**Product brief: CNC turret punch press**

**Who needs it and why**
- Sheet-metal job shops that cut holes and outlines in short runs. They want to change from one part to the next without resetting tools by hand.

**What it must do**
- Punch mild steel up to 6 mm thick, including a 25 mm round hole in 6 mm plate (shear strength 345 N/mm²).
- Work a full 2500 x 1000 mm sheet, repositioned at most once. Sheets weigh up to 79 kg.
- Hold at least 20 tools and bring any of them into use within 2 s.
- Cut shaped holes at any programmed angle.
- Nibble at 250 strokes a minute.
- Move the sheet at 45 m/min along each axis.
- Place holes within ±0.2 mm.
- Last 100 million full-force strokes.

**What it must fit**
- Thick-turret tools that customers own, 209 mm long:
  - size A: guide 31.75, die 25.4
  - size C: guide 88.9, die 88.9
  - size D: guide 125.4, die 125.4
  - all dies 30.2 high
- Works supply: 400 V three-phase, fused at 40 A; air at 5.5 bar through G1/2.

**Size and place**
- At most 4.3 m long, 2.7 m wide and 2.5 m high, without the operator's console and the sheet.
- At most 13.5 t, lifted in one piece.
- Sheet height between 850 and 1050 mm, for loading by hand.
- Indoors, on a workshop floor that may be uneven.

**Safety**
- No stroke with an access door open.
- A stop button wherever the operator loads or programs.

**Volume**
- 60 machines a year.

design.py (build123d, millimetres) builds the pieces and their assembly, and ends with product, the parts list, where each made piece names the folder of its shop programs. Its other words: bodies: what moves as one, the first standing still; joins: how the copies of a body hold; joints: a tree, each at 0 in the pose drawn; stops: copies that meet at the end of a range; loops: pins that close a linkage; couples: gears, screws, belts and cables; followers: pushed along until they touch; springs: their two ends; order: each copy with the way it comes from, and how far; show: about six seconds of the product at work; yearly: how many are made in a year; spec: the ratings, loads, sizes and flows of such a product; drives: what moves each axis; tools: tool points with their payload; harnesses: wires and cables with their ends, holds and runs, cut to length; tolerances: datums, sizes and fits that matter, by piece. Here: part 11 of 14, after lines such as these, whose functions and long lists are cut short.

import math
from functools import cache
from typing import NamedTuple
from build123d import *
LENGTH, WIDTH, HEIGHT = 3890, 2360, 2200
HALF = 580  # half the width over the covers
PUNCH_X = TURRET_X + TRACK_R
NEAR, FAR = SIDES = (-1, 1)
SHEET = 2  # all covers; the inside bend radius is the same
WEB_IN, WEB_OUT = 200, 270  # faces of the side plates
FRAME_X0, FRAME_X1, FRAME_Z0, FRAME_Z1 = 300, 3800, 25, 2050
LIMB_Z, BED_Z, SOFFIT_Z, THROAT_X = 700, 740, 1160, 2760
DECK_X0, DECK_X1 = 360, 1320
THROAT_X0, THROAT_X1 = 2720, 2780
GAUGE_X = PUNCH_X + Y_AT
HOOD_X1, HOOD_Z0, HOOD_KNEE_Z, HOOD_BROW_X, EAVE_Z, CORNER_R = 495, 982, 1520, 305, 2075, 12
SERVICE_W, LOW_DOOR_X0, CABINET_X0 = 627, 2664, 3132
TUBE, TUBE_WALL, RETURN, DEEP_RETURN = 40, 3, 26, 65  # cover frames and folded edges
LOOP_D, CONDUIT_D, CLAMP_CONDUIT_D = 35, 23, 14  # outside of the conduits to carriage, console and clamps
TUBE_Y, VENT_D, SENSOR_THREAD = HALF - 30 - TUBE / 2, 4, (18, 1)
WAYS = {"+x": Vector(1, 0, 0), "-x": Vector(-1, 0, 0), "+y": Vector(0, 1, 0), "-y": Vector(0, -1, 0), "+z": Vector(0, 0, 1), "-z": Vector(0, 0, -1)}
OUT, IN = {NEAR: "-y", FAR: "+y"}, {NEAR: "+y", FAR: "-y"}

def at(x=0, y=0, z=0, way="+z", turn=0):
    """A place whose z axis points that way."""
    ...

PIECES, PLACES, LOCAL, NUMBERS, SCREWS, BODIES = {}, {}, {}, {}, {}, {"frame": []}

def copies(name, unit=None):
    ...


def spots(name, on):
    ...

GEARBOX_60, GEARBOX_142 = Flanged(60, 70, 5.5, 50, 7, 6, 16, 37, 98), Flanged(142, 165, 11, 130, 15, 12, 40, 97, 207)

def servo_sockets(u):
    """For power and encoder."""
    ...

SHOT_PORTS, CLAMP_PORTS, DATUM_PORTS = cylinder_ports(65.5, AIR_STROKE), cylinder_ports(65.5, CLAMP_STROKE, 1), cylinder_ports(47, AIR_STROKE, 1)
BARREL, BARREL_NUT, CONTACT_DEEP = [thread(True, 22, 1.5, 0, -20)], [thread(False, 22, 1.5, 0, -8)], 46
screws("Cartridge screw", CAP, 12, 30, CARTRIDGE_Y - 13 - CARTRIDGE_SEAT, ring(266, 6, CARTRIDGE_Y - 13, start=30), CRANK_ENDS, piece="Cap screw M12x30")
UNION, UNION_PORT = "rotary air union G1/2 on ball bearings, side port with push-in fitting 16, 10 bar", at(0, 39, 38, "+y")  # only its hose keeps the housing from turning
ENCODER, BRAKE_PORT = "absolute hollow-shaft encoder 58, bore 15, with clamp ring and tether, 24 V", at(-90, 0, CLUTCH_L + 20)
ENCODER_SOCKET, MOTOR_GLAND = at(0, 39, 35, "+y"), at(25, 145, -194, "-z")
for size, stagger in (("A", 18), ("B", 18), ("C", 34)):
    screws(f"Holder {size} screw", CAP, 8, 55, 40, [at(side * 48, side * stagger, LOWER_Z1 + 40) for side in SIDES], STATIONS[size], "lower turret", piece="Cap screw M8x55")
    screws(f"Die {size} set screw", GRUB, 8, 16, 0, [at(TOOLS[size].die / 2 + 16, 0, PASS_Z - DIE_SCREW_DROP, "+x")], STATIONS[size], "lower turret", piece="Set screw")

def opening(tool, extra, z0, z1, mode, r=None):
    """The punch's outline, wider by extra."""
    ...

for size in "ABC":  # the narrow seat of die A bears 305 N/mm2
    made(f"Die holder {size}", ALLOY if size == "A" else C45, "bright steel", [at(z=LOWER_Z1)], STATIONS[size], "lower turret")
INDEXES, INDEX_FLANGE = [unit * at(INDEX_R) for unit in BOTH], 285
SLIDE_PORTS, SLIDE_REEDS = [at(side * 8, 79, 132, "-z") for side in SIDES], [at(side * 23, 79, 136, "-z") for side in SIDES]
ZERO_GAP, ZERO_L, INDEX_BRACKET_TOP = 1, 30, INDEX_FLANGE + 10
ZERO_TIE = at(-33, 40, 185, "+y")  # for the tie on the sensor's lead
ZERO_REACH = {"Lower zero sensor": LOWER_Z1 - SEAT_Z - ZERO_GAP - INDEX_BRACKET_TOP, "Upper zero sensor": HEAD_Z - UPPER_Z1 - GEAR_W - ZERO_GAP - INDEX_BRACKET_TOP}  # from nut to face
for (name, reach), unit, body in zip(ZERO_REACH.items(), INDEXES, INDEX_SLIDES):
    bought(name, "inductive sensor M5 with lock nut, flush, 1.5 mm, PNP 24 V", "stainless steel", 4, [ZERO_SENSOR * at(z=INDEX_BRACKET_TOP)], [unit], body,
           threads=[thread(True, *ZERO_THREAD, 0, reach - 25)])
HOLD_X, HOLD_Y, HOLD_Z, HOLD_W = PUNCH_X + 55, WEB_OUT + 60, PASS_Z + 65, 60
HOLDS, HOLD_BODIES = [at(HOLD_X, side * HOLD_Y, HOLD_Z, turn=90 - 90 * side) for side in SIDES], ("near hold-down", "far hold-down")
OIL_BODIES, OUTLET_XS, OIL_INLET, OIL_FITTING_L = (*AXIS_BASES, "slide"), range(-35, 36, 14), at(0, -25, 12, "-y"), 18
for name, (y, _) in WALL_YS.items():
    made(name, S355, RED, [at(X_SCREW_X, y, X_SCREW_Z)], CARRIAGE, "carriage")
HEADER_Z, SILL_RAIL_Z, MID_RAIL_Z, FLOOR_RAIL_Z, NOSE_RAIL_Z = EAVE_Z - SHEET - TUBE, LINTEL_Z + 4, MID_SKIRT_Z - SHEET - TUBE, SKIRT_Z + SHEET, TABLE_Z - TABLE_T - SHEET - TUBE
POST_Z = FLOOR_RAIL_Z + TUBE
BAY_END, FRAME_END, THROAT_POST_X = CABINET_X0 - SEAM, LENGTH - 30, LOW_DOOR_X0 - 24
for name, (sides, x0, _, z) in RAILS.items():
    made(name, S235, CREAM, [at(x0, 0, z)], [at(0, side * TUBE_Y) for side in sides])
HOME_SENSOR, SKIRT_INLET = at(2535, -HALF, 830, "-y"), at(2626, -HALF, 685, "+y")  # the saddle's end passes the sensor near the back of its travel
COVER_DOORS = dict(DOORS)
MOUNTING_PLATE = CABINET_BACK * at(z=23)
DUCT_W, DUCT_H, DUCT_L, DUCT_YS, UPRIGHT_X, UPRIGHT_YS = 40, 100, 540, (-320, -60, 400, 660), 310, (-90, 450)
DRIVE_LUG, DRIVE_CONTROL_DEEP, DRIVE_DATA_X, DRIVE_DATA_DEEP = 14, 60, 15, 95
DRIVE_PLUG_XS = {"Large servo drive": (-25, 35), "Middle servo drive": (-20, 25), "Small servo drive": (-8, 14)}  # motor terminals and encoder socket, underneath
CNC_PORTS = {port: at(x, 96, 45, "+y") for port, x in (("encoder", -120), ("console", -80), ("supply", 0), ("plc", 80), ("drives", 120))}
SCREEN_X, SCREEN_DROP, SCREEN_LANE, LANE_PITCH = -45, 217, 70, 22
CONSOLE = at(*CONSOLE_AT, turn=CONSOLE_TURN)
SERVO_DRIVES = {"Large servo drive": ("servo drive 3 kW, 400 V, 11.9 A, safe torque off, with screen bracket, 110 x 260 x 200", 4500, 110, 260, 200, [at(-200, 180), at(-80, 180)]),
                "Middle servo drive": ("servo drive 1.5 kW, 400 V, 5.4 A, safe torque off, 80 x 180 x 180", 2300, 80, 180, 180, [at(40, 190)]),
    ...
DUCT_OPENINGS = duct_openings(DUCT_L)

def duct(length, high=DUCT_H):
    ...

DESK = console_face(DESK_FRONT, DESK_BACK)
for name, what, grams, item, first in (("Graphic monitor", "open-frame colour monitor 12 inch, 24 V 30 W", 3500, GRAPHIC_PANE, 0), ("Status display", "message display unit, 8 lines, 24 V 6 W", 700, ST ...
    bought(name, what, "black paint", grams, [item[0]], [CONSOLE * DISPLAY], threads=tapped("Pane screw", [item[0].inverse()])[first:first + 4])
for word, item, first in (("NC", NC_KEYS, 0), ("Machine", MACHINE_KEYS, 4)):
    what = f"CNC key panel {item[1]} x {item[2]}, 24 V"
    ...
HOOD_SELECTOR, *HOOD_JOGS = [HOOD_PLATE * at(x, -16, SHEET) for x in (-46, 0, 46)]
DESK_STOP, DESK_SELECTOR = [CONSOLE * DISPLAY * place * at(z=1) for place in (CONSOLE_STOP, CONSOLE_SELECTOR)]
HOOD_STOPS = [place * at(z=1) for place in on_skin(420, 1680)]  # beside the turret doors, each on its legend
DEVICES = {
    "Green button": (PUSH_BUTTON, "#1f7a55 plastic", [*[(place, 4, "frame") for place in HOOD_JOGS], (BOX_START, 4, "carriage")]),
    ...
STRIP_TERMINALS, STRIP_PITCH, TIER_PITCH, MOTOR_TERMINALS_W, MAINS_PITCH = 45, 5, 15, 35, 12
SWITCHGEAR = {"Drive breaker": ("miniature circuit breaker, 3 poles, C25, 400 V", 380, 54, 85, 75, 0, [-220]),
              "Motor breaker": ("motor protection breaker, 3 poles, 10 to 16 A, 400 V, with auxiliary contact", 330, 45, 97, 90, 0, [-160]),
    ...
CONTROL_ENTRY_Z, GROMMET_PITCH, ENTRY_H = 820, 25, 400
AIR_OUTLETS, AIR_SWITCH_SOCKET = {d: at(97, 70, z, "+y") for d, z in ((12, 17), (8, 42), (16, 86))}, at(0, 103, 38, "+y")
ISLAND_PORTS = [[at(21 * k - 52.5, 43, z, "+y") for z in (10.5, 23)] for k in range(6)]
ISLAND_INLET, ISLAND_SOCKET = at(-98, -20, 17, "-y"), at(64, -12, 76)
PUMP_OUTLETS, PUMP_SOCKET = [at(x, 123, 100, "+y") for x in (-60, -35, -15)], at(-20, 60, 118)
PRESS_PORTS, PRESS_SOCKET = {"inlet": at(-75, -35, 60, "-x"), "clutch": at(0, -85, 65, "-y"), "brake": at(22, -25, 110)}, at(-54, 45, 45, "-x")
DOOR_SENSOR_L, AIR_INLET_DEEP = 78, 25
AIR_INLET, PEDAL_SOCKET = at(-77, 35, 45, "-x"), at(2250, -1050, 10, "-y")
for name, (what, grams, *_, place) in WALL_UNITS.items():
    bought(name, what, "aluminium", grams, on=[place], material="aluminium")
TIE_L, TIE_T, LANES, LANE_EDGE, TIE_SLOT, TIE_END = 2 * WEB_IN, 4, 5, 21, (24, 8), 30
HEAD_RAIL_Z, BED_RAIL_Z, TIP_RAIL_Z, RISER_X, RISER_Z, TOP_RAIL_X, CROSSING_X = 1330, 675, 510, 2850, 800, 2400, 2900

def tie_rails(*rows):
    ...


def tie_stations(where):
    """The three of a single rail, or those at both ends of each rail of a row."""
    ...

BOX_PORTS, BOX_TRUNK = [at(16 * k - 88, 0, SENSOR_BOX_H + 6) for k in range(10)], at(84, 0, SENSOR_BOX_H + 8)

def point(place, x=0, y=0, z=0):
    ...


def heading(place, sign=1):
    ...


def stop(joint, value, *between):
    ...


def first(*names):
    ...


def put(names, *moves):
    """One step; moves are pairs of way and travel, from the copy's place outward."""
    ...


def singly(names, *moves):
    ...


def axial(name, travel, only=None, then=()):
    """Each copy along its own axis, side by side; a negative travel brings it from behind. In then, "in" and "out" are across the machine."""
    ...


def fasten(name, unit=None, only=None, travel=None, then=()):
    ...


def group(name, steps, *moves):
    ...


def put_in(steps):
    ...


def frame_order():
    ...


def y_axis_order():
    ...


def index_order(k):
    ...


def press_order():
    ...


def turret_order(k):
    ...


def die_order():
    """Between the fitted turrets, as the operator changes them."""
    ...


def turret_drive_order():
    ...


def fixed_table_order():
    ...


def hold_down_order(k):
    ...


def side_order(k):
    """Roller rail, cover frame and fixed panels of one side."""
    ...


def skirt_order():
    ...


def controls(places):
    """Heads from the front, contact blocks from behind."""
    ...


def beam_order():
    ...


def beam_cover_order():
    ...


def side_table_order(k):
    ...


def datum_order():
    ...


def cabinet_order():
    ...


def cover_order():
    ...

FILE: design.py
def console_order():
    rear, front, left, right = [heading(CONSOLE * at(way=way)) for way in ("+x", "-x", "+y", "-y")]
    shell = first("Console side-1") + singly(("Console top", "Console front"), left, 50) + put("Console side-2", left, 50)
    shell += put(tie_rails("console"), right, 20, rear, 100) + singly(("Earth stud-3", "Earth nut-3"), right, 20)
    shell += put("Console base", "-z", 20) + put("Console foot", "-z", 20) + put("Console apron", front, 220) + fasten("Apron screw")
    shell += put(("Long apron plate", "Short apron plate"), front, 20) + axial("Display panel", 20) + axial("Graphic pane", 20) + axial("Status pane", 20)
    shell += [step for word, inward in (("NC", right), ("Machine", left)) for step in put((f"{word} keyboard", f"{word} keys"), heading(CONSOLE * DESK, -1), 8, rear, 400, inward, 90, rear, 450)]
    shell += fasten("Keyboard screw") + axial("Graphic monitor", -20) + put("Status display", heading(PLACES["Status display"][0], -1), 20, rear, 100, right, 110, rear, 400)
    shell += fasten("Pane screw") + axial("NC screen", -20) + fasten("Screen screw")
    shell += axial("Stop legend", 20, copies("Stop legend")[:1]) + axial("Selector legend", 20) + controls([DESK_STOP, DESK_SELECTOR]) + axial("Blanking plug", 20)
    back = first("Console back") + put("Cable gland-2", rear, 20)
    return group("console", shell, right, 300) + group("console back", back, rear, 30) + fasten("Console back screw")


MACHINERY = [*frame_order(), *y_axis_order(), *index_order(0), *index_order(1), *hold_down_order(0), *hold_down_order(1), *press_order(),
             *turret_order(0), *turret_order(1), *die_order(), *turret_drive_order(), *axial("Sensor box", 30), *fasten("Sensor box screw")]
ORDER = [*MACHINERY, *side_order(0), *side_order(1), *skirt_order(), *fixed_table_order(),
         *side_table_order(0), *side_table_order(1), *fasten("Side table screw"), *datum_order(),
         *beam_order(), *put("Pedal socket", "+z", 30), *cabinet_order(), *beam_cover_order(), *cover_order(), *put("Slug drawer", "-x", 1450), *console_order()]


# ======== Wiring and hoses
HARNESSES, GROMMETS, STRIP_WAYS = [], [], []


class Cable(NamedTuple):
    kind: str
    d: float
    colours: tuple = ()  # by pin


class Core(NamedTuple):
    net: str
    pin: int
    amps: float = 0.01
    unit: str = ""  # what its way in the terminal strip is wired to; the others are bridged


BY_M12 = ("brown", "white", "blue", "black", "grey")  # IEC 61076-2-101
BY_M12_12 = ("brown", "blue", "white", "green", "pink", "yellow", "black", "grey", "red", "violet", "grey-pink", "red-blue")
BY_DIN = ("white", "brown", "green", "yellow", "grey", "pink", "blue", "red", "black")  # DIN 47100
REED_LEAD, SENSOR_LEAD, FLEX_LEAD = Cable("3x0.14 cable", 3, BY_M12), Cable("3x0.25 cable", 4, BY_M12), Cable("3x0.14 chain cable", 3.3, BY_M12)
CORD_4, FLEX_5, FLEX_8 = Cable("4x0.34 cable", 4.7, BY_M12), Cable("5x0.34 chain cable", 5, BY_M12), Cable("8x0.34 chain cable", 6.5, BY_DIN)
FLEX_4, CORD_8, TRUNK = Cable("4x0.34 chain cable", 4.7, BY_M12), Cable("8x0.34 cable", 6.5, BY_DIN), Cable("12x0.25 cable", 7, BY_M12_12)
ENCODER_CABLE, DATA_CABLE, CONSOLE_CABLE = Cable("8x0.14 screened twisted-pair chain cable", 6, BY_DIN), Cable("Cat6 screened cable", 6), Cable("9x0.75 cable", 9, BY_DIN)
MAIN_MOTOR_CABLE, MAINS_CABLE = Cable("4x2.5 cable 600 V", 10), Cable("5x10 rubber cable 600 V", CONDUIT_D)
SERVO_CABLES = {2.5: Cable("4x2.5 screened cable 600 V", 10), "brake": Cable("6x2.5 screened cable 600 V", 11), 1.5: Cable("4x1.5 screened chain cable 600 V", 8.5),
                0.75: Cable("4x0.75 screened chain cable 600 V", 7)}
HOSES = {d: Cable(f"PU hose {d}x{bore}", d) for d, bore in ((4, 2.5), (6, 4), (8, 5.5), (12, 8), (16, 11))}
OIL_HOSES = {d: Cable(f"PA12 oil hose {d}x{bore}", d) for d, bore in ((4, 2.5), (6, 4))}
OIL_R = OIL_HOSES[4].d / 2 + 0.2  # from a face to a metering tube on it
PLUG_LENGTHS = {"M23": 64, "M17": 52, "M12": 40, "M8": 30, "D-sub": 34, "RJ45": 22, "pluggable": 10, "ferrule": 5, "ring": 11}  # from the socket's mouth to the free cable
PHASES, PE, CONTROL_WIRE, SPARE = ("L1", "L2", "L3"), "green-yellow", "0.5 mm2 dark blue", 1.002
PLC_IN, PLC_OUT, SAFE = "PLC inputs", "PLC outputs", "safety relay"


def bundle(*lines):
    return lines[0].d if len(lines) == 1 else round(1.2 * math.hypot(*[line.d for line in lines]), 1)


def xyz(v):
    return [round(c, 2) + 0 for c in Vector(WAYS.get(v) if isinstance(v, str) else v)]


def ahead(place, z, x=0, y=0):
    return tuple(point(place, x, y, z))


def rounded(spots, radius):
    """The length of a way whose corners are rounded, and the start, middle and end of each bend."""
    spots = [spots[0], *[b for a, b in zip(spots, spots[1:]) if (b - a).length > 0.5]]
    length, bends = sum((b - a).length for a, b in zip(spots, spots[1:])), []
    for before, corner, after in zip(spots, spots[1:], spots[2:]):
        a, b = before - corner, after - corner
        half = math.radians(180 - a.get_angle(b)) / 2
        if half > 0.05:
            cut = min(radius * math.tan(half), a.length / 2, b.length / 2)
            a, b = a.normalized() * cut, b.normalized() * cut
            length -= 2 * cut * (1 - half / math.tan(half))
            bends += [corner + a, corner + (a + b) / (2 + 2 * math.cos(half)), corner + b]
    return length, [b for a, b in zip([spots[0], *bends], bends) if min((b - a).length, (b - spots[-1]).length) > 5]

class Harness:
    """Ends and holds are known by their names; a run lists them, with the points between that the fitter leads it through."""

    def __init__(self, name, after):
        self.after, self.ends, self.holds, self.runs, self.wires, self.cables, self.ways = after, {}, {}, [], [], [], {}
        HARNESSES.append({"name": name, "after": after, "ends": self.ends, "holds": self.holds, "runs": self.runs, "wires": self.wires, "cables": self.cables})

    def when(self, copy):
        """What is laid on the bare frame waits in a coil for the pieces that come later."""
        return {"after": FITTED_OUT} if self.after == BARE_FRAME and copy and copy not in put_in(MACHINERY) else {}

    def end(self, name, on, by, place, **more):
        """The plug or wire comes out along the place's z, and its pins lie along x."""
        if "exit" in more:  # an angled plug
            more |= {"exit": xyz(more["exit"]), "row": xyz(Plane(place).z_dir.cross(Vector(xyz(more["exit"]))))}
        self.ends[name] = {**({"on": on} if on else {}), "by": by, "at": xyz(place.position), "along" if by == "strip" else "out": xyz(heading(place)), "row": xyz(Plane(place).x_dir), **self.when(on), **more}
        return name

    def hold(self, spot, along, **how):
        name = f"h{len(self.holds) + 1}"
        self.holds[name] = {**self.when(how.get("tie") or how.get("on") or how.get("by")), **how, "at": xyz(spot), "along": xyz(along)}
        return name

    def tie(self, copy, spot, along, **more):
        return self.hold(spot, along, tie=copy, **more)

    def grip(self, copy, place, **more):
        return self.hold(place.position, heading(place), by=copy, **more)

    def rail(self, where, lane, d, *stations, under=False, **more):
        """Ties for a bundle of d on that row of rails."""
        z = -TIE_T - d / 2 - 0.2 if under else d / 2 + 0.2
        return [self.tie(copy, point(place, 0, LANE_EDGE + lane * LANE_PITCH, z), Plane(place).x_dir, **more) for copy, place in (tie_stations(where)[k] for k in stations)]

    def clip(self, copy, spot, along, **more):
        """A bonded clip for one thin line."""
        return self.hold(spot, along, by="glue", on=copy, **more)

    def entry(self, y, z, d):
        """A split grommet of the bundle's size in the cabinet's wall."""
        GROMMETS.append((at(CABINET_X0, y, z, "-x"), d))
        return self.grip("Cable entry-1", at(CABINET_X0 + 5, y, z, "-x"))

    def spot(self, name, x=None, y=None, z=None):
        """Where an end or hold lies, with some coordinates replaced."""
        return tuple(old if new is None else new for old, new in zip((self.ends | self.holds)[name]["at"], (x, y, z)))

    def off(self, name, distance):
        """So far out from an end, or along a hold."""
        stop = (self.ends | self.holds)[name]
        return tuple(Vector(stop["at"]) + Vector(stop.get("out") or stop["along"]) * distance)

    def leaving(self, name, toward, radius):
        """Where the free cable starts at an end or hold, and a point that it heads for."""
        stop = (self.ends | self.holds)[name]
        way = Vector(stop.get("out") or stop["along"])
        start = Vector(stop["at"]) + way * PLUG_LENGTHS.get(stop.get("by", "").split(" ")[0], 0)
        reach = Vector(self.spot(toward) if isinstance(toward, str) else toward) - start
        return [start, start + way * min(radius, reach.length / 3) * (-1 if "along" in stop and reach.dot(way) < 0 else 1)]

    def run(self, *stops, radius=50, **more):
        """Each stretch is cut to the length of its way."""
        via, marks = [], [k for k, stop in enumerate(stops) if isinstance(stop, str)]
        for a, b in zip(marks, marks[1:]):
            spots = [*self.leaving(stops[a], stops[a + 1], radius), *map(Vector, stops[a + 1:b]), *self.leaving(stops[b], stops[b - 1], radius)[::-1]]
            length, bends = rounded(spots, radius)
            via += [stops[a], round(length * SPARE, 1), *map(xyz, bends)]
        self.runs.append({"via": [*via, stops[-1]], **more})

    def dress(self, *stops, duct=None, **more):
        """Single wires, or what lies in a duct: bent by hand along the points."""
        via = [item for stop in stops[:-1] for item in ([stop, 0] if isinstance(stop, str) else [xyz(stop)])]
        self.runs.append({"via": [*via, stops[-1]], "dressed": True, **({"in": duct} if duct else {}), **more})

    def loop(self, start, length, *stops, **more):
        """A length with slack, for service or for a joint."""
        self.runs.append({"via": [start, length, *map(xyz, stops[:-1]), stops[-1]], **more})

    def cable(self, cable, a, b, cores=(), **more):
        self.cables.append({"kind": cable.kind, "d": cable.d, "from": a, "to": b, **({"cores": [[net, str(p), str(q), colour, amps] for net, p, q, colour, amps in cores]} if cores else {}), **more})

    def pin_to_pin(self, cable, a, b, cores):
        self.cable(cable, a, b, [(core.net, core.pin, core.pin, cable.colours[core.pin - 1], core.amps) for core in cores])

    def wire(self, net, a, b, size=CONTROL_WIRE, amps=0.01):
        self.wires.append([net, a, b, size, amps])

    def field(self, cable, to, cores):
        """A cable whose cores take the next ways of the terminal strip."""
        first = len(STRIP_WAYS) + 1
        STRIP_WAYS.extend(cores)
        self.ways |= dict(enumerate(cores, first))
        self.cable(cable, "terminals", to, [(core.net, way, core.pin, cable.colours[core.pin - 1], core.amps) for way, core in enumerate(cores, first)])

    def from_cabinet(self, y, z, d, cnc=None):
        """From its ways along the lowest duct to a grommet. cnc is an end on the control unit, whose cable joins it in the duct."""
        strip_end(self, "terminals", self.ways, -1)
        grommet, lane = self.entry(y, z, d), (DUCT_YS[0] - 9 + 0.1 * (z - CONTROL_ENTRY_Z), plate_spot((0, y, 0))[2])
        mouth = self.hold(on_plate(-DUCT_L / 2, *lane), "+x")
        self.run(grommet, mouth, cover="ties")
        for end, y in [("terminals", lane[0]), (cnc, DUCT_YS[0] + 4)][:1 + bool(cnc)]:
            x, _, depth = plate_spot(self.spot(end))
            opening = nearest_opening(x)
            turn = opening - max(x - opening - 11, 0)  # what ends far beyond its opening turns up sooner, clear of the finger
            self.dress(mouth, on_plate(max(opening - 110, 10 - DUCT_L / 2), *lane), on_plate(turn, y, depth), end, duct="Wiring duct-1")
        return grommet


def on_plate(x, y, depth):
    return tuple(point(MOUNTING_PLATE, x, y, depth))


def plate_spot(spot):
    return tuple((MOUNTING_PLATE.inverse() * Pos(*spot)).position)


def nearest_opening(x):
    return min(DUCT_OPENINGS, key=lambda middle: abs(middle - x))


def into_duct(h, end, duct_y, depth, lead=18):
    """From an end on the mounting plate through the nearest opening to the middle of a duct."""
    x, y, z = plate_spot(h.spot(end))
    side = math.copysign(1, y - duct_y)
    return [on_plate(x, y - side * (lead + 10 * ("pins" not in h.ends[end])), z), *[on_plate(nearest_opening(x), duct_y + side * 30, depth)] * (abs(y - duct_y) > 80), on_plate(nearest_opening(x), duct_y, depth)]

def device_face(name, k, side, x=0, depth=40):
    """On the upper (1) or lower (-1) face of a unit on the mounting plate."""
    high = (SWITCHGEAR | SERVO_DRIVES)[name][3] - 2 * DRIVE_LUG * (name in SERVO_DRIVES)
    return PLACES[name][k] * at(x, side * high / 2, depth, OUT[side])


def terminals(h, end, name, k, side, pins, pitch, x=0, depth=40, tiers=1, **more):
    """Ferrules in a row of terminals; pins are their marks, and None is one that this harness doesn't use."""
    columns = math.ceil(len(pins) / tiers)
    spots = {str(pin): xyz(device_face(name, k, side, x + pitch * (n // tiers - (columns - 1) / 2), depth + TIER_PITCH * (n % tiers - (tiers - 1) / 2)).position) for n, pin in enumerate(pins) if pin}
    middle = sum(map(Vector, spots.values()), Vector()) / len(spots)
    return h.end(end, f"{name}-{k + 1}", "ferrule", Pos(*middle) * Location((0, 0, 0), device_face(name, k, side).orientation), pins=spots, **more)


def strip_end(h, end, ways, side):
    return terminals(h, end, "Terminal strip", 0, side, [way if way in ways else None for way in range(1, 3 * STRIP_TERMINALS + 1)], STRIP_PITCH, MOTOR_TERMINALS_W / 2, tiers=3)


def plus(pin, amps=0.02):
    return Core("+24V", pin, amps)


def minus(pin, amps=0.02):
    return Core("0V", pin, amps)


def pnp(net, unit=PLC_IN):
    return [plus(1), minus(3), Core(net, 4, unit=unit)]


def two_channels(net):
    """A switch with two monitored outputs."""
    return [plus(1), Core(f"{net} B", 2, unit=SAFE), minus(3), Core(f"{net} A", 4, unit=SAFE)]


def stop_circuit(net, first):
    """Two opening contacts, each fed by a test pulse."""
    return [Core(f"{net} {word}", first + k, unit=SAFE) for k, word in enumerate(("pulse A", "A", "pulse B", "B"))]


def contact_end(h, end, place, pins, **more):
    """The screw terminals at the back of a panel device's contact block."""
    (name, k, grip), = [(name, k, row[1]) for name, (_, _, rows) in DEVICES.items() for k, row in enumerate(rows) if row[0] is place]
    back = place * at(z=-grip - CONTACT_DEEP, way="-z")
    return h.end(end, f"{name} contacts-{k + 1}", "ferrule", back, pins={pin: xyz(point(back, 7 * (n - (len(pins) - 1) / 2))) for n, pin in enumerate(pins)}, **more)


def port_end(h, end, name, k, by, port, **more):
    return h.end(end, copies(name)[k], by, PLACES[name][k] * port, **more)


def cylinder_ends(h, word, name, k, ports, reeds, **more):
    """Its two hose fittings and the leads of its reed switches."""
    return ([port_end(h, f"{word} {side}", name, k, "fitting", port, **more) for side, port in zip("AB", ports)],
            [port_end(h, f"{word} {end}", name, k, "lead", port) for end, port in zip(("out", "in"), reeds)])


# Supplies: 3 x 400 V with N and PE, 27 A, fused at 40 A by the works; 230 V from L1 and N behind C10; 24 V 10 A, PELV, shared out by fused terminals of 2 and 4 A; air at 5.5 bar; oil at 15 bar.
# Main motor, 11.3 A: motor breaker, contactors 1 and 2 in series, motor terminals. The PLC closes 2 on the cabinet's start button, and opens it on the stop button or a trip.
# Y and turret (8.5 A each), X (5.4 A) and both index motors (1.5 A), 15 A at the mains: drive breaker, contactors 3 and 4 in series, servo drives; a screened power and encoder cable each.
# Stop buttons, the sensors of all seven cover doors and the pressure switches of air set and clamps: safety relay. It drops both solenoids of the press valve and contactors 1 and 2 at once
# and has the drives brake; after a second it takes both channels of their safe torque off and contactors 3 and 4. It resets only with all four mirror contacts closed.
# Valves, reed switches, the other sensors, pedal, oil pump, lamps and buttons: PLC module. Crank encoder, drives, PLC module and console: CNC unit.
# The mounting plate is wired on the bench. The lines of the bed are laid before the skirts go on; the others once the cabinet is fitted out, before beam cover, hood, doors and roofs.
ON_BENCH, BARE_FRAME, FITTED_OUT, DOOR_HUNG = "Wiring duct-1", copies("Sensor box screw")[-1], copies("Cabinet screw")[-1], "@cabinet door leaf"
ENTRY_YS, ENTRY_ZS = [-325 - GROMMET_PITCH * k for k in range(3)], [CONTROL_ENTRY_Z + GROMMET_PITCH * k for k in (-1, 0, 1)]
POST_FACE = TUBE_Y - TUBE / 2


# ---- Motors
def servo_cables(name, motor, k, size, plugs, amps, drive, unit, lane, x=0, exits=(None, None), h=None):
    """Power and encoder cable, from the drive's plugs along the screen brackets and through their grommet. Gives the harness, that grommet and the pair's size."""
    h, power = h or Harness(name, FITTED_OUT), SERVO_CABLES[size]
    d, depth = bundle(power, ENCODER_CABLE), SCREEN_LANE + LANE_PITCH * lane
    for end, by, socket, way in zip(("motor", "encoder"), plugs, servo_sockets(SERVOS[motor]), exits):
        port_end(h, end, motor, k, by, socket, **({"exit": way} if way else {}))
    (power_x, encoder_x), brake = DRIVE_PLUG_XS[drive], size == "brake"
    terminals(h, "drive", drive, unit, -1, ["U", "V", "W", "PE", *brake * ["B+", "B-"]], 7.6, x + power_x, min(depth, 170))
    h.end("feedback", f"{drive}-{unit + 1}", "D-sub 9", device_face(drive, unit, -1, x + encoder_x, min(depth, 160)) * at(turn=90), keyed="marked sleeve")
    cores = [(f"{name} {phase}", phase, pin, colour, amps) for phase, pin, colour in (("U", 1, "brown"), ("V", 2, "black"), ("W", 4, "grey"))] + [("PE", "PE", 3, PE, 0)]
    h.cable(power, "drive", "motor", cores + brake * [("Brake +", "B+", 5, "red 1 mm2", 1), ("Brake -", "B-", 6, "blue 1 mm2", 1)])
    h.pin_to_pin(ENCODER_CABLE, "feedback", "encoder", encoder_cores(name, "5V"))
    brackets = [(copy, plate_spot(point(place, SCREEN_X, 2.2 + d / 2 - SCREEN_DROP, depth))) for copy, place in zip(copies("Large servo drive"), PLACES["Large servo drive"])]
    ties = [h.tie(copy, on_plate(*spot), "+x") for copy, spot in brackets[::-1] if spot[0] < plate_spot(h.spot("drive"))[0] - 55]
    lie = brackets[0][1][1]
    stops = [*ties, h.entry(*on_plate(0, lie, depth)[1:], d)]
    for end in ("drive", "feedback"):
        along, _, drop = h.leaving(end, stops[0], 0)[0] - Vector(h.spot(stops[0]))
        h.loop(end, round(along + drop - (2 - math.pi / 2) * min(along, drop, 80)), stops[0])
    if ties:
        h.run(*stops)
    grommet = stops[-1]
    return h, grommet, d


def encoder_cores(name, volts):
    signals = [f"{name} {signal}{sign}" for signal in ("clock", "data") for sign in "+-"]
    return [Core(f"{name} 0V", 1, 0.15), Core(f"{name} {volts}", 2, 0.15), *[Core(net, pin) for pin, net in enumerate(signals, 3)]]


def y_motor_wiring():
    h, grommet, d = servo_cables("Y motor", "Y motor case", 0, 2.5, ("M23 6", "M23 12"), 8.5, "Large servo drive", 0, 0)
    tie, = h.rail("rear", 4, d, 0)
    h.run(grommet, h.spot(grommet, x=3020), h.spot(tie, y=-340), tie, radius=80)
    for end, length in (("motor", 250), ("encoder", 300)):
        h.loop(tie, length, end)


def turret_motor_wiring():
    h, grommet, d = servo_cables("Turret motor", "Turret motor case", 0, "brake", ("M23 6", "M23 12"), 8.5, "Large servo drive", 1, 1, exits=("-x", "-x"))
    ties = h.rail("riser", 2, d, 2, 3)
    x, y, _ = h.spot(ties[0])
    fork = h.hold((3050, -140, FRAME_Z1 - 30), "-z")
    h.run(grommet, h.spot(grommet, x=2990), (x, y, 1420), *ties, (x, y, 2130), (3050, -140, 2130), fork, radius=80)
    for end, length in (("motor", 265), ("encoder", 195)):  # with slack for the chains' take-up
        h.loop(fork, length, end)


def index_motor_wiring(k):
    name = ("Lower index", "Upper index")[k]
    h, grommet, d = servo_cables(name, "Index motor case", k, 0.75, ("M17 6", "M12 8"), 1.5, "Small servo drive", 0, 3 + k, (-22, 22)[k], h=Harness(name, (BARE_FRAME, FITTED_OUT)[k]))
    if k == 0:
        ties = under_bed(h, 2, d, *range(6))
        h.run(grommet, h.spot(grommet, x=3060), h.spot(grommet, x=3020, z=900), *over_air_set(h, ties[0]), *ties)
        for end, length, x in (("motor", 370, 1255), ("encoder", 392, 1285)):  # they arch over the side plate, and follow the air slide
            h.loop(ties[-1], length, h.spot(ties[-1], x=x + 30, z=670), (x, -290, LIMB_Z + 20), (1270, -200, LIMB_Z + 25), end)
    else:
        ties, across = h.rail("head", 4, d, *range(6)), h.rail("upper front", 3, d, 0, 1)
        x, _, z = h.spot(across[0])
        h.run(grommet, h.spot(grommet, x=3030), (2940, -415, 1300), h.spot(ties[0], x=2830, y=-410), *ties, h.spot(ties[-1], x=1335), h.spot(ties[-1], x=1335, z=z), (x, -240, z), *across)
        for end, length in (("motor", 265), ("encoder", 245)):  # they follow the air slide
            h.loop(across[-1], length, end)


def under_bed(h, lane, d, *stations):
    return h.rail("bed", lane, d, *stations, under=True)


def over_air_set(h, tie):
    return h.spot(tie, x=2920, z=735), h.spot(tie, x=2830, z=715), h.spot(tie, x=2770)


def motor_terminals(h, end, side):
    return terminals(h, end, "Terminal strip", 0, side, ["U", "V", "W", "PE"], 8, -STRIP_TERMINALS * STRIP_PITCH / 2, 30)


def main_motor_wiring():
    h, d = Harness("Main motor", FITTED_OUT), MAIN_MOTOR_CABLE.d
    motor_terminals(h, "terminals", 1)
    port_end(h, "motor", "Main motor case", 0, "ferrule", MOTOR_GLAND, pitch=2)
    h.cable(MAIN_MOTOR_CABLE, "terminals", "motor", [*[(f"Main {phase}", phase, n, colour, 11.3) for n, (phase, colour) in enumerate(zip("UVW", ("brown", "black", "grey")), 1)], ("PE", "PE", 4, PE, 0)])
    grommet, ties, over = h.entry(h.spot("terminals")[1], 1035, d), h.rail("head", 2, d, 0, 1), h.rail("motor", 4, d, 0, 1, under=True)
    x, _, z = h.spot(over[0])
    h.run("terminals", h.spot("terminals", z=h.spot(grommet)[2]), grommet, h.spot(grommet, x=3080), (3040, -420, 1010), (2830, -425, 1100), h.spot(ties[0], x=2805, z=1220), h.spot(ties[0], x=2805), *ties,
          h.spot(ties[0], x=2320, z=1345), h.spot(ties[0], x=x, z=1600), h.spot(ties[0], x=x, z=z - 25), (x, -215, z - 15), *over)
    h.loop(over[-1], 200, "motor")  # with slack for the belts' take-up


# ---- Cylinders: hoses from the valve island, and switches to the sensor boxes
def island_hoses(h, valves, fork, pairs):
    for valve, ends in zip(valves, pairs):
        for side, port, end in zip("AB", ISLAND_PORTS[valve], ends):
            start = port_end(h, f"valve {valve + 1} {side}", "Valve island", 0, "fitting", port)
            h.cable(HOSES[6], start, end)
            h.run(start, h.spot(start, z=h.spot(fork)[2] + 15), fork)


def box_leads(h, k, fork, leads):
    for n, lead in enumerate(leads):
        plug = port_end(h, f"port {n + 1}", "Sensor box", k, "M8 3", BOX_PORTS[n], keyed="marked sleeve")
        h.pin_to_pin(FLEX_LEAD if "zero" in lead else REED_LEAD, plug, lead, pnp(lead))
        h.run(plug, h.off(plug, 75), h.spot(fork, x=h.spot(plug)[0] - 20), fork, radius=30)


def fan_out(h, fork, ends, lead):
    """From a breakout or tie to ends that face one way."""
    for end in ends:
        h.run(fork, h.off(end, lead), end, radius=30)


def slide_ends(h, k):
    """The air slide gets its hoses on the bench."""
    return cylinder_ends(h, f"{('lower', 'upper')[k]} slide", "Air slide body", k, SLIDE_PORTS, SLIDE_REEDS, after=f"Air slide body-{k + 1}")


def zero_lead(h, k, fixed, length, *spots):
    """Down the gearbox and past the turret's rim to a tie on the bracket, and in a loop to the frame."""
    (name, reach), unit = list(ZERO_REACH.items())[k], INDEXES[k]
    end = port_end(h, f"{name.split()[0].lower()} zero", name, 0, "lead", at(z=reach - ZERO_L, way="-z"))
    tie = h.tie(f"Index bracket-{k + 1}", point(unit * ZERO_TIE, -2, 0, -FLEX_LEAD.d / 2 - 0.2), heading(unit), after=f"{name}-1")
    clip = h.clip(f"Index motor case-{k + 1}", point(unit, -(GEARBOX_60.square + FLEX_LEAD.d) / 2 - 0.2, 0, INDEX_FLANGE - 50), heading(unit), after=f"{name}-1")
    h.run(end, clip, tie)
    h.loop(tie, length, *spots, fixed)
    return end


def bed_cylinders():
    h, pair = Harness("Bed cylinders", BARE_FRAME), [HOSES[6], HOSES[6], REED_LEAD, REED_LEAD]
    shot, slide = cylinder_ends(h, "lower pin", "Shot cylinder", 0, *SHOT_PORTS), slide_ends(h, 0)
    d = bundle(*4 * [HOSES[6]])
    ties, fork = under_bed(h, 0, d, *range(5)) + under_bed(h, 0, bundle(*2 * pair, FLEX_LEAD), 5), h.hold((2890, -291, 750), "-x")
    island_hoses(h, (0, 1), fork, (shot[0], slide[0]))
    h.run(fork, *over_air_set(h, ties[0])[1:], *ties, cover="ties")
    (across,), nose = h.rail("lower front", 4, bundle(*pair, FLEX_LEAD), 1, under=True, after=copies("Index post screw")[0]), h.rail("lower nose", 0, bundle(*pair), *range(4))
    x, _, z = h.spot(across)
    h.run(ties[-1], h.spot(ties[-1], x=1295), (1295, -291, LIMB_Z + 15), (1298, -180, LIMB_Z + 15), (1305, -160, z - 5), (x, -90, z - 5), across, radius=25, cover="ties")
    for end in all_of(slide):
        h.run(across, (x, 45, z), h.spot(end, z=z), end, radius=25)
    fork = h.hold((1490, -350, 590), "-x")
    box_leads(h, 1, fork, [*shot[1], *slide[1], zero_lead(h, 0, across, 240, (1245, 45, 665), (1310, 50, 630))])
    h.run(fork, ties[-1], radius=25, cover="ties")
    fork = h.hold((350, -110, 445), "+x")
    h.run(ties[-1], *nose, h.spot(nose[-1], x=FRAME_X0 - 35), (FRAME_X0 - 35, -110, 445), fork, radius=35, cover="ties")
    fan_out(h, fork, all_of(shot), 55)


def all_of(ends):
    return [*ends[0], *ends[1]]


def head_cylinders():
    h, pair = Harness("Head cylinders", FITTED_OUT), [HOSES[6], HOSES[6], REED_LEAD, REED_LEAD]
    shot, slide = cylinder_ends(h, "upper pin", "Shot cylinder", 1, *SHOT_PORTS), slide_ends(h, 1)
    holds = [cylinder_ends(h, body, "Hold-down cylinder", k, *SHOT_PORTS) for k, body in enumerate(HOLD_BODIES)]
    d = bundle(*8 * [HOSES[6]], OIL_HOSES[6])
    riser, ties = h.rail("riser", 0, d, 1), h.rail("head", 0, d, *range(5)) + h.rail("head", 0, bundle(*4 * pair, FLEX_LEAD), 5)
    fork = h.hold(h.spot(riser[0], x=2925, z=800), "-x")
    island_hoses(h, (2, 3, 4, 5), fork, (shot[0], slide[0], holds[0][0], holds[1][0]))
    h.run(fork, h.spot(riser[0], z=800), *riser, h.spot(riser[0], z=h.spot(ties[0])[2]), *ties, cover="ties")
    h.cable(OIL_HOSES[6], port_end(h, "pump", "Oil pump", 0, "fitting", PUMP_OUTLETS[0]), port_end(h, "distributor", "Oil distributor", 0, "fitting", OIL_INLET))
    h.run("pump", h.spot("pump", y=-355, z=680), h.spot("pump", y=-355, z=760), h.off(fork, -70), fork, radius=30)
    h.run(ties[4], h.spot(ties[4], x=1690, z=1345), h.spot("distributor", y=-290, z=1400), "distributor")
    across = h.rail("upper front", 4, bundle(*2 * pair, FLEX_LEAD), 0) + h.rail("upper front", 4, bundle(*pair), 2)
    (x, _, z), last, nose = h.spot(across[0]), ties[-1], h.rail("upper nose", 3, bundle(*pair), *range(4))
    h.run(last, h.spot(last, x=x - 15), h.spot(last, x=x - 15, z=z), (x, -230, z), *across, radius=35, cover="ties")
    for end in all_of(slide):
        h.run(across[0], (x, -120, z), (x - 25, -90, 1285), h.spot(end, z=1285), end, radius=25)
    fork = h.hold((1560, -350, 1420), "-x")
    box_leads(h, 0, fork, [*shot[1], *slide[1], *holds[0][1], *holds[1][1], zero_lead(h, 1, across[0], 300, (1240, -42, 1265), (1300, -75, 1320))])
    h.run(fork, h.spot(last, x=1490), last, radius=30)
    for side, ends, start in zip(SIDES, holds, ([last], [across[1], h.off(across[1], 70), (1330, 310, 1310)])):
        tie = h.tie(f"Hold-down bracket-{1 + (side == FAR)}", (HOLD_X, side * (WEB_OUT + 25 + bundle(*pair) / 2 + 0.2), 1230), "-z")
        h.run(*start, h.spot(tie, y=side * 310, z=1310), tie, radius=30, cover="ties")
        for end in all_of(ends):
            h.run(tie, (HOLD_X, side * 415, 1100), h.off(end, 45), end, radius=25)
    fork = h.hold((370, -110, 1495), "+x")
    h.run(last, h.spot(last, x=1390), h.spot(nose[0], x=1300), *nose, h.spot(nose[-1], x=DECK_X0 - 35), (DECK_X0 - 35, -110, 1495), fork, radius=35, cover="ties")
    fan_out(h, fork, all_of(shot), 55)


def trunk(h, k, nets):
    end = port_end(h, "box", "Sensor box", k, "M12 12", BOX_TRUNK)
    h.field(TRUNK, end, [plus(1, 0.2), minus(2, 0.2), *[Core(net, pin, unit=PLC_IN) for pin, net in enumerate(nets, 3)]])
    return end


def strokes(*words):
    return [f"{word} {end}" for word in words for end in ("out", "in")]


# ---- Signals of the frame
HOOD_PLUG, HOOD_NETS = at(400, -460, 1510, "+x"), ("Set-up", "Jog forward", "Jog back")
HOOD_CORES = [plus(1), *[Core(net, pin, unit=PLC_IN) for pin, net in enumerate(HOOD_NETS, 2)], *stop_circuit("Hood stops", 5)]


def head_signals():
    h = Harness("Head signals", FITTED_OUT)
    box = trunk(h, 0, [*strokes("upper pin", "upper slide", *HOLD_BODIES), "upper zero"])
    h.field(CORD_8, h.end("hood", None, "M12 8", HOOD_PLUG, mates="Hood.frame", after="@hood"), HOOD_CORES)
    h.end("cnc", "CNC unit-1", "pluggable 3.81 6", PLACES["CNC unit"][0] * CNC_PORTS["encoder"], fitted_in_place=True)
    h.pin_to_pin(ENCODER_CABLE, "cnc", port_end(h, "encoder", "Crank encoder case", 0, "M12 8", ENCODER_SOCKET), encoder_cores("Crank", "24V"))
    d = bundle(TRUNK, CORD_8, ENCODER_CABLE)
    grommet, riser = h.from_cabinet(ENTRY_YS[0], ENTRY_ZS[1], d, "cnc"), h.rail("riser", 3, d, 1)
    ties, nose = h.rail("head", 3, d, *range(4)) + h.rail("head", 3, bundle(CORD_8, ENCODER_CABLE), 4, 5), h.rail("upper nose", 4, CORD_8.d, 0, 1, 2)
    h.run(grommet, h.spot(riser[0], x=RISER_X + 15, z=845), *riser, h.spot(riser[0], z=h.spot(ties[0])[2]), *ties)
    h.run(ties[3], h.off(ties[3], 50), h.spot(box, y=-395, z=1385), h.spot(box, y=-395), box, radius=35)
    h.run(ties[5], h.off(ties[5], 40), h.spot("encoder", x=1260, z=1560), h.spot("encoder", z=1600), "encoder")
    arm = h.tie("Outrigger-1", (HOOD_X1 + TUBE / 2, -400, 1500 + CORD_8.d / 2 + 0.2), "-y")
    h.run(ties[5], h.off(ties[5], 30), h.spot(nose[0], x=1300), *nose, h.spot(nose[-1], x=600, z=1480), h.spot(arm, y=-330, z=1520), arm, radius=30)
    h.loop(arm, 120, "hood")


def hood_wiring():
    h = Harness("Hood", copies("Selector contacts")[0])
    h.end("frame", None, "M12 8", HOOD_PLUG * at(way="-z"), mates="Head signals.hood", after="@hood")
    jacket = h.end("jacket", None, "strip", at(290, -495, 1553, "+x"))
    h.pin_to_pin(CORD_8, "frame", jacket, HOOD_CORES)
    h.run("frame", h.spot("frame", x=245), h.spot(jacket, x=245), jacket)
    feed = f"{jacket}.1"
    for core, place in zip(HOOD_CORES[1:], (HOOD_SELECTOR, *HOOD_JOGS)):
        end = contact_end(h, core.net, place, ("13", "13 on", "14"))
        h.wire("+24V", feed, f"{end}.13", "0.34 mm2 white")
        h.wire(core.net, f"{jacket}.{core.pin}", f"{end}.14", f"0.34 mm2 {BY_DIN[core.pin - 1]}")
        h.dress(jacket, h.spot(jacket, x=h.spot(end)[0]), end)
        feed = f"{end}.13 on"
    # Both stop buttons lie in series in each channel; the far one's wires are clipped up the hood's wall and across under its top.
    for end, place in zip(("near stop", "far stop"), HOOD_STOPS):
        contact_end(h, end, place, ("11", "12", "21", "22"))
    for pulse, back, (first_pin, last_pin) in zip(HOOD_CORES[4::2], HOOD_CORES[5::2], (("11", "12"), ("21", "22"))):
        h.wire(pulse.net, f"{jacket}.{pulse.pin}", f"near stop.{first_pin}", f"0.34 mm2 {BY_DIN[pulse.pin - 1]}")
        h.wire(f"{back.net} link", f"near stop.{last_pin}", f"far stop.{first_pin}")
        h.wire(back.net, f"{jacket}.{back.pin}", f"far stop.{last_pin}", f"0.34 mm2 {BY_DIN[back.pin - 1]}")
    h.dress(jacket, h.spot(jacket, x=h.spot("near stop")[0]), h.spot("near stop", y=-495), "near stop", cover="ties")
    rise, fall = [[h.clip("Hood-1", (360, side * (HALF - SHEET - 2.4), z), "+z") for z in (1760, 1940)] for side in SIDES]
    across = [h.clip("Hood top-1", (360, y, EAVE_Z - SHEET - 2.4), "+y") for y in range(-480, 481, 240)]
    h.dress(jacket, h.spot(jacket, x=360), h.spot(jacket, x=360, z=1640), *rise, (360, -555, 2050), *across, (360, 555, 2050), *fall[::-1],
            h.spot("far stop", x=360, y=495), h.spot("far stop", y=495), "far stop", cover="ties")


def door_sensor(h, name, way):
    k = list(COVER_DOORS).index(name)
    end = port_end(h, name, "Door sensor", k, "M12 4", at(z=-DOOR_SENSOR_L, way="-z"), exit=way, keyed="marked sleeve")
    h.field(CORD_4, end, two_channels(name))
    return end


def door_wiring():
    """Along the headers, and over the crown to the far side."""
    h = Harness("Doors", FITTED_OUT)
    near = [door_sensor(h, f"near {word}", "+x") for word in ("service door 2", "service door 1", "turret door")]
    far = [door_sensor(h, f"far {word}", "+x") for word in ("service door 1", "turret door")]
    d, pair = bundle(*5 * [CORD_4]), bundle(CORD_4, CORD_4)
    grommet, riser, over = h.from_cabinet(ENTRY_YS[2], ENTRY_ZS[2], d), h.rail("riser", 4, d, 1, 2, 3), h.rail("top", 0, pair, 0, 2)
    x, y, _ = h.spot(riser[0])
    fork, z = h.hold((2720, y, HEADER_Z + TUBE - 2), "-x"), HEADER_Z + TUBE - 2
    h.run(grommet, h.spot(grommet, x=2930), (x + 8, y, 950), *riser, (x, y, z + 12), (2780, y, z + 12), fork, cover="ties")
    starts = [[fork, h.off(fork, 50), (2580, -POST_FACE + 7, z)], [fork, (h.spot(over[0])[0], y, z), *over, (h.spot(over[0])[0], POST_FACE - 7, z)]]
    for side, way, ends, stations in zip(SIDES, starts, (near, far), (((2480, 2250), (1930, 1620), (1350, 1070, 790)), ((2150, 1830), (1500, 1150, 790)))):
        for n, (end, xs) in enumerate(zip(ends, stations)):
            r = bundle(*(len(ends) - n) * [CORD_4]) / 2 + 0.2
            header = "Near header-1" if side == NEAR else "Far header-1" if n == 0 else "Door header-1"
            ties = [h.tie(header, (u, side * (POST_FACE - r), z), "-x") for u in xs]
            h.run(*way, *ties)
            h.loop(ties[-1], 195, end)
            way = ties[-1:]


def far_signals():
    """Through both hand holes to the press valve and the far low door."""
    h = Harness("Press valve", FITTED_OUT)
    valve = port_end(h, "valve", "Press valve", 0, "M12 8", PRESS_SOCKET)
    h.field(CORD_8, valve, [Core("Solenoid A", 1, 0.46, SAFE), minus(2, 0.46), Core("Solenoid B", 3, 0.46, SAFE), minus(4, 0.46), plus(5), Core("Valve monitor", 6, unit=SAFE)])
    door, d = door_sensor(h, "far low door", "+z"), bundle(CORD_8, CORD_4)
    grommet, across, (tie,) = h.from_cabinet(ENTRY_YS[1], ENTRY_ZS[2], d), h.rail("rear", 0, d, 0, 2), h.rail("far", 4, CORD_8.d, 5)
    x, _, z = h.spot(across[0])
    h.run(grommet, h.spot(grommet, x=3000), (x + 20, -330, z), *across)
    h.run(across[-1], (x, 400, z), h.spot(tie, x=2860, z=1340), tie, h.spot(tie, x=2640, z=1345), h.off(valve, 130), valve)
    posts = [h.tie("Throat post-2", (THROAT_POST_X + TUBE / 2, POST_FACE - CORD_4.d / 2 - 0.2, 800), "-z"),
             h.tie("Throat post-2", (THROAT_POST_X + TUBE + CORD_4.d / 2 + 0.2, TUBE_Y - 10, 330), "-z")]
    h.run(across[-1], (x, 380, z), h.off(posts[0], -80), posts[0], (THROAT_POST_X + 30, 470, 660), (THROAT_POST_X + 60, 470, 480), posts[1])
    h.loop(posts[-1], 165, door)


def bed_signals():
    h = Harness("Bed signals", BARE_FRAME)
    box = trunk(h, 1, [*strokes("lower pin", "lower slide"), "lower zero"])
    home, clamp = port_end(h, "home", "Y home sensor", 0, "lead", at(18, -30, 4, "+x")), port_end(h, "clamp sensor", "Clamp sensor", 0, "lead", at(6, 0, 7.5, "+x"))
    h.field(SENSOR_LEAD, home, pnp("Y home"))
    h.field(SENSOR_LEAD, clamp, pnp("Clamp place"))
    d = bundle(TRUNK, SENSOR_LEAD, SENSOR_LEAD)
    grommet, fork = h.from_cabinet(ENTRY_YS[0], ENTRY_ZS[0], d), h.hold((2880, -357, 735), "-x")
    ties = under_bed(h, 3, bundle(TRUNK, SENSOR_LEAD), 0) + under_bed(h, 3, TRUNK.d, *range(1, 5))
    h.run(grommet, fork)
    h.run(fork, *over_air_set(h, ties[0])[1:], *ties, h.spot(box, y=-395, z=620), h.spot(box, y=-395), box, radius=35)
    x, y, z = h.spot(clamp)
    wall = h.clip("Throat plate-1", (THROAT_X0 - SENSOR_LEAD.d / 2 - 0.2, -170, 860), "+z")
    clips = [h.clip("Throat table-1", (u, y, z + 5.3), "-x", after="Clamp sensor-1") for u in (2625, 2470, 2315, x + 70)]  # above the saddle's way
    h.run(fork, (2760, -345, 755), (2705, -215, 790), (2712, -170, 800), wall, (2712, -170, z + 5), (2690, y, z + 5), *clips, clamp, radius=25)
    post = h.tie("Throat post-1", (THROAT_POST_X - SENSOR_LEAD.d / 2 - 0.2, -TUBE_Y, 620), "+z")  # beside the skirt's grommet, which it passes
    h.run(ties[0], h.off(ties[0], 30), h.spot(ties[0], x=2650, z=590), h.spot(post, y=-500, z=555), post, radius=30)
    h.run(post, ahead(SKIRT_INLET, 35), ahead(SKIRT_INLET, -18), (SKIRT_INLET.position.X, -HALF - 8, h.spot(home)[2]), home, radius=15)


def bay_signals():
    """Valve island, oil pump, air pressure, near low door and the clamps' pedal."""
    h = Harness("Service bay", FITTED_OUT)
    island, pump = port_end(h, "island", "Valve island", 0, "M12 8", ISLAND_SOCKET), port_end(h, "pump", "Oil pump", 0, "M12 4", PUMP_SOCKET)
    switch = port_end(h, "air pressure", "Air set", 0, "M12 4", AIR_SWITCH_SOCKET, exit="-y")
    pedal = h.end("pedal", "Pedal socket-1", "mould", PEDAL_SOCKET * at(way="-z"))
    valves = ("Lower pin", "Lower slide", "Upper pin", "Upper slide", "Near hold-down", "Far hold-down")
    h.field(CORD_8, island, [*[Core(f"{word} valve", pin, 0.04, PLC_OUT) for pin, word in enumerate(valves, 1)], minus(7, 0.25)])
    h.field(CORD_4, pump, [Core("Oil pump", 1, 1.25, PLC_OUT), Core("Oil level", 2, unit=PLC_IN), minus(3, 1.25), plus(4)])
    h.field(CORD_4, switch, two_channels("Air pressure"))
    door = door_sensor(h, "near low door", "+z")
    h.field(CORD_4, pedal, [plus(1), Core("Pedal", 4, unit=PLC_IN)])
    grommet = h.from_cabinet(ENTRY_YS[1], ENTRY_ZS[0], bundle(CORD_8, *4 * [CORD_4]))
    posts = [h.tie("Low door post-1", (BAY_END - TUBE + 8, -POST_FACE + d / 2 + 0.2, z), "-z") for d, z in ((bundle(CORD_8, *4 * [CORD_4]), 680), (bundle(CORD_4, CORD_4), 400))]
    floor = h.tie("Near floor rail-1", (2910, -TUBE_Y + 8, POST_Z + bundle(CORD_4, CORD_4) / 2 + 0.2), "-x")
    h.run(grommet, h.spot(grommet, x=3080), h.spot(posts[0], z=750), *posts, h.spot(posts[1], y=-500, z=280), h.spot(floor, x=3040), floor, cover="ties")
    for end, length in ((island, 145), (pump, 300), (switch, 415)):
        h.loop(posts[0], length, end)
    h.loop(floor, 180, door)
    h.loop(floor, 1250, (2880, -495, 185), (2870, -510, 70), (2785, -557, 4), (2630, -620, 3), (2330, -620, 3), (2250, -750, 3), pedal)


# ---- Air supply
def air_supply():
    h, hose = Harness("Air supply", FITTED_OUT), HOSES[16]
    inlet, works = port_end(h, "inlet", "Air set", 0, "fitting", AIR_INLET * at(z=-AIR_INLET_DEEP)), h.end("works", None, "open", at(LENGTH + 600, -392, hose.d / 2 + 0.5, "-x"))
    h.cable(hose, works, inlet)
    tie = h.tie("Throat post-1", (THROAT_POST_X + 15, hose.d / 2 + 0.2 - POST_FACE, 310), "-z")
    h.run(inlet, h.off(inlet, 95), (2710, -480, 490), (2710, -490, 400), tie, radius=60)
    h.loop(tie, 2080, (2675, -490, 90), (2830, -425, 9), (3300, -392, 9), (3650, -392, 9), works)  # along the sill, and under the rear foot
    h = Harness("Island air", FITTED_OUT)
    h.cable(HOSES[12], port_end(h, "air set", "Air set", 0, "fitting", AIR_OUTLETS[12]), port_end(h, "island", "Valve island", 0, "fitting", ISLAND_INLET))
    h.run("air set", "island")
    h = Harness("Press air", FITTED_OUT)
    h.cable(hose, port_end(h, "air set", "Air set", 0, "fitting", AIR_OUTLETS[16]), port_end(h, "valve", "Press valve", 0, "fitting", PRESS_PORTS["inlet"]))
    across, (tie,) = h.rail("rear", 2, hose.d, 0, 2), h.rail("far", 3, hose.d, 5)
    x, _, z = h.spot(across[0])
    h.run("air set", h.spot("air set", z=z), *across, (x, 380, z), h.spot(tie, x=2880), tie, h.spot(tie, x=2620, z=1345), h.off("valve", 120), "valve", radius=80)
    h = Harness("Clutch air", FITTED_OUT)
    h.cable(hose, port_end(h, "valve", "Press valve", 0, "fitting", PRESS_PORTS["clutch"]), port_end(h, "union", "Rotary union housing", 0, "fitting", UNION_PORT))
    ties = h.rail("far", 2, hose.d, 3, 2, 1, 0)
    h.run("valve", h.spot("valve", z=h.spot(ties[0])[2]), *ties, radius=80)
    h.loop(ties[-1], 635, (1300, 440, 1360), (PUNCH_X, 528, 1500), "union")
    h = Harness("Brake air", FITTED_OUT)
    h.cable(hose, port_end(h, "valve", "Press valve", 0, "fitting", PRESS_PORTS["brake"]), port_end(h, "brake", "Brake housing", 0, "fitting", BRAKE_PORT))
    over, ties = h.rail("top", 2, hose.d, 2, 0), [h.tie("Near header-1", (x, -POST_FACE + hose.d / 2 + 0.2, HEADER_Z), "-x") for x in (2150, 1750, 1400)]
    x, _, z = h.spot(over[0])
    h.run("valve", h.spot("valve", y=450), (x, 450, z), *over, (x, -420, z), h.spot(ties[0], x=2280), *ties, h.spot(ties[0], x=h.spot("brake")[0]), h.off("brake", 105), "brake", radius=80)


# ---- Carriage: one conduit from the frame; a duct and a drag chain in the beam; a conduit to each clamp
def on_carriage(x, y, z):
    return GAUGE_X + x, y, z
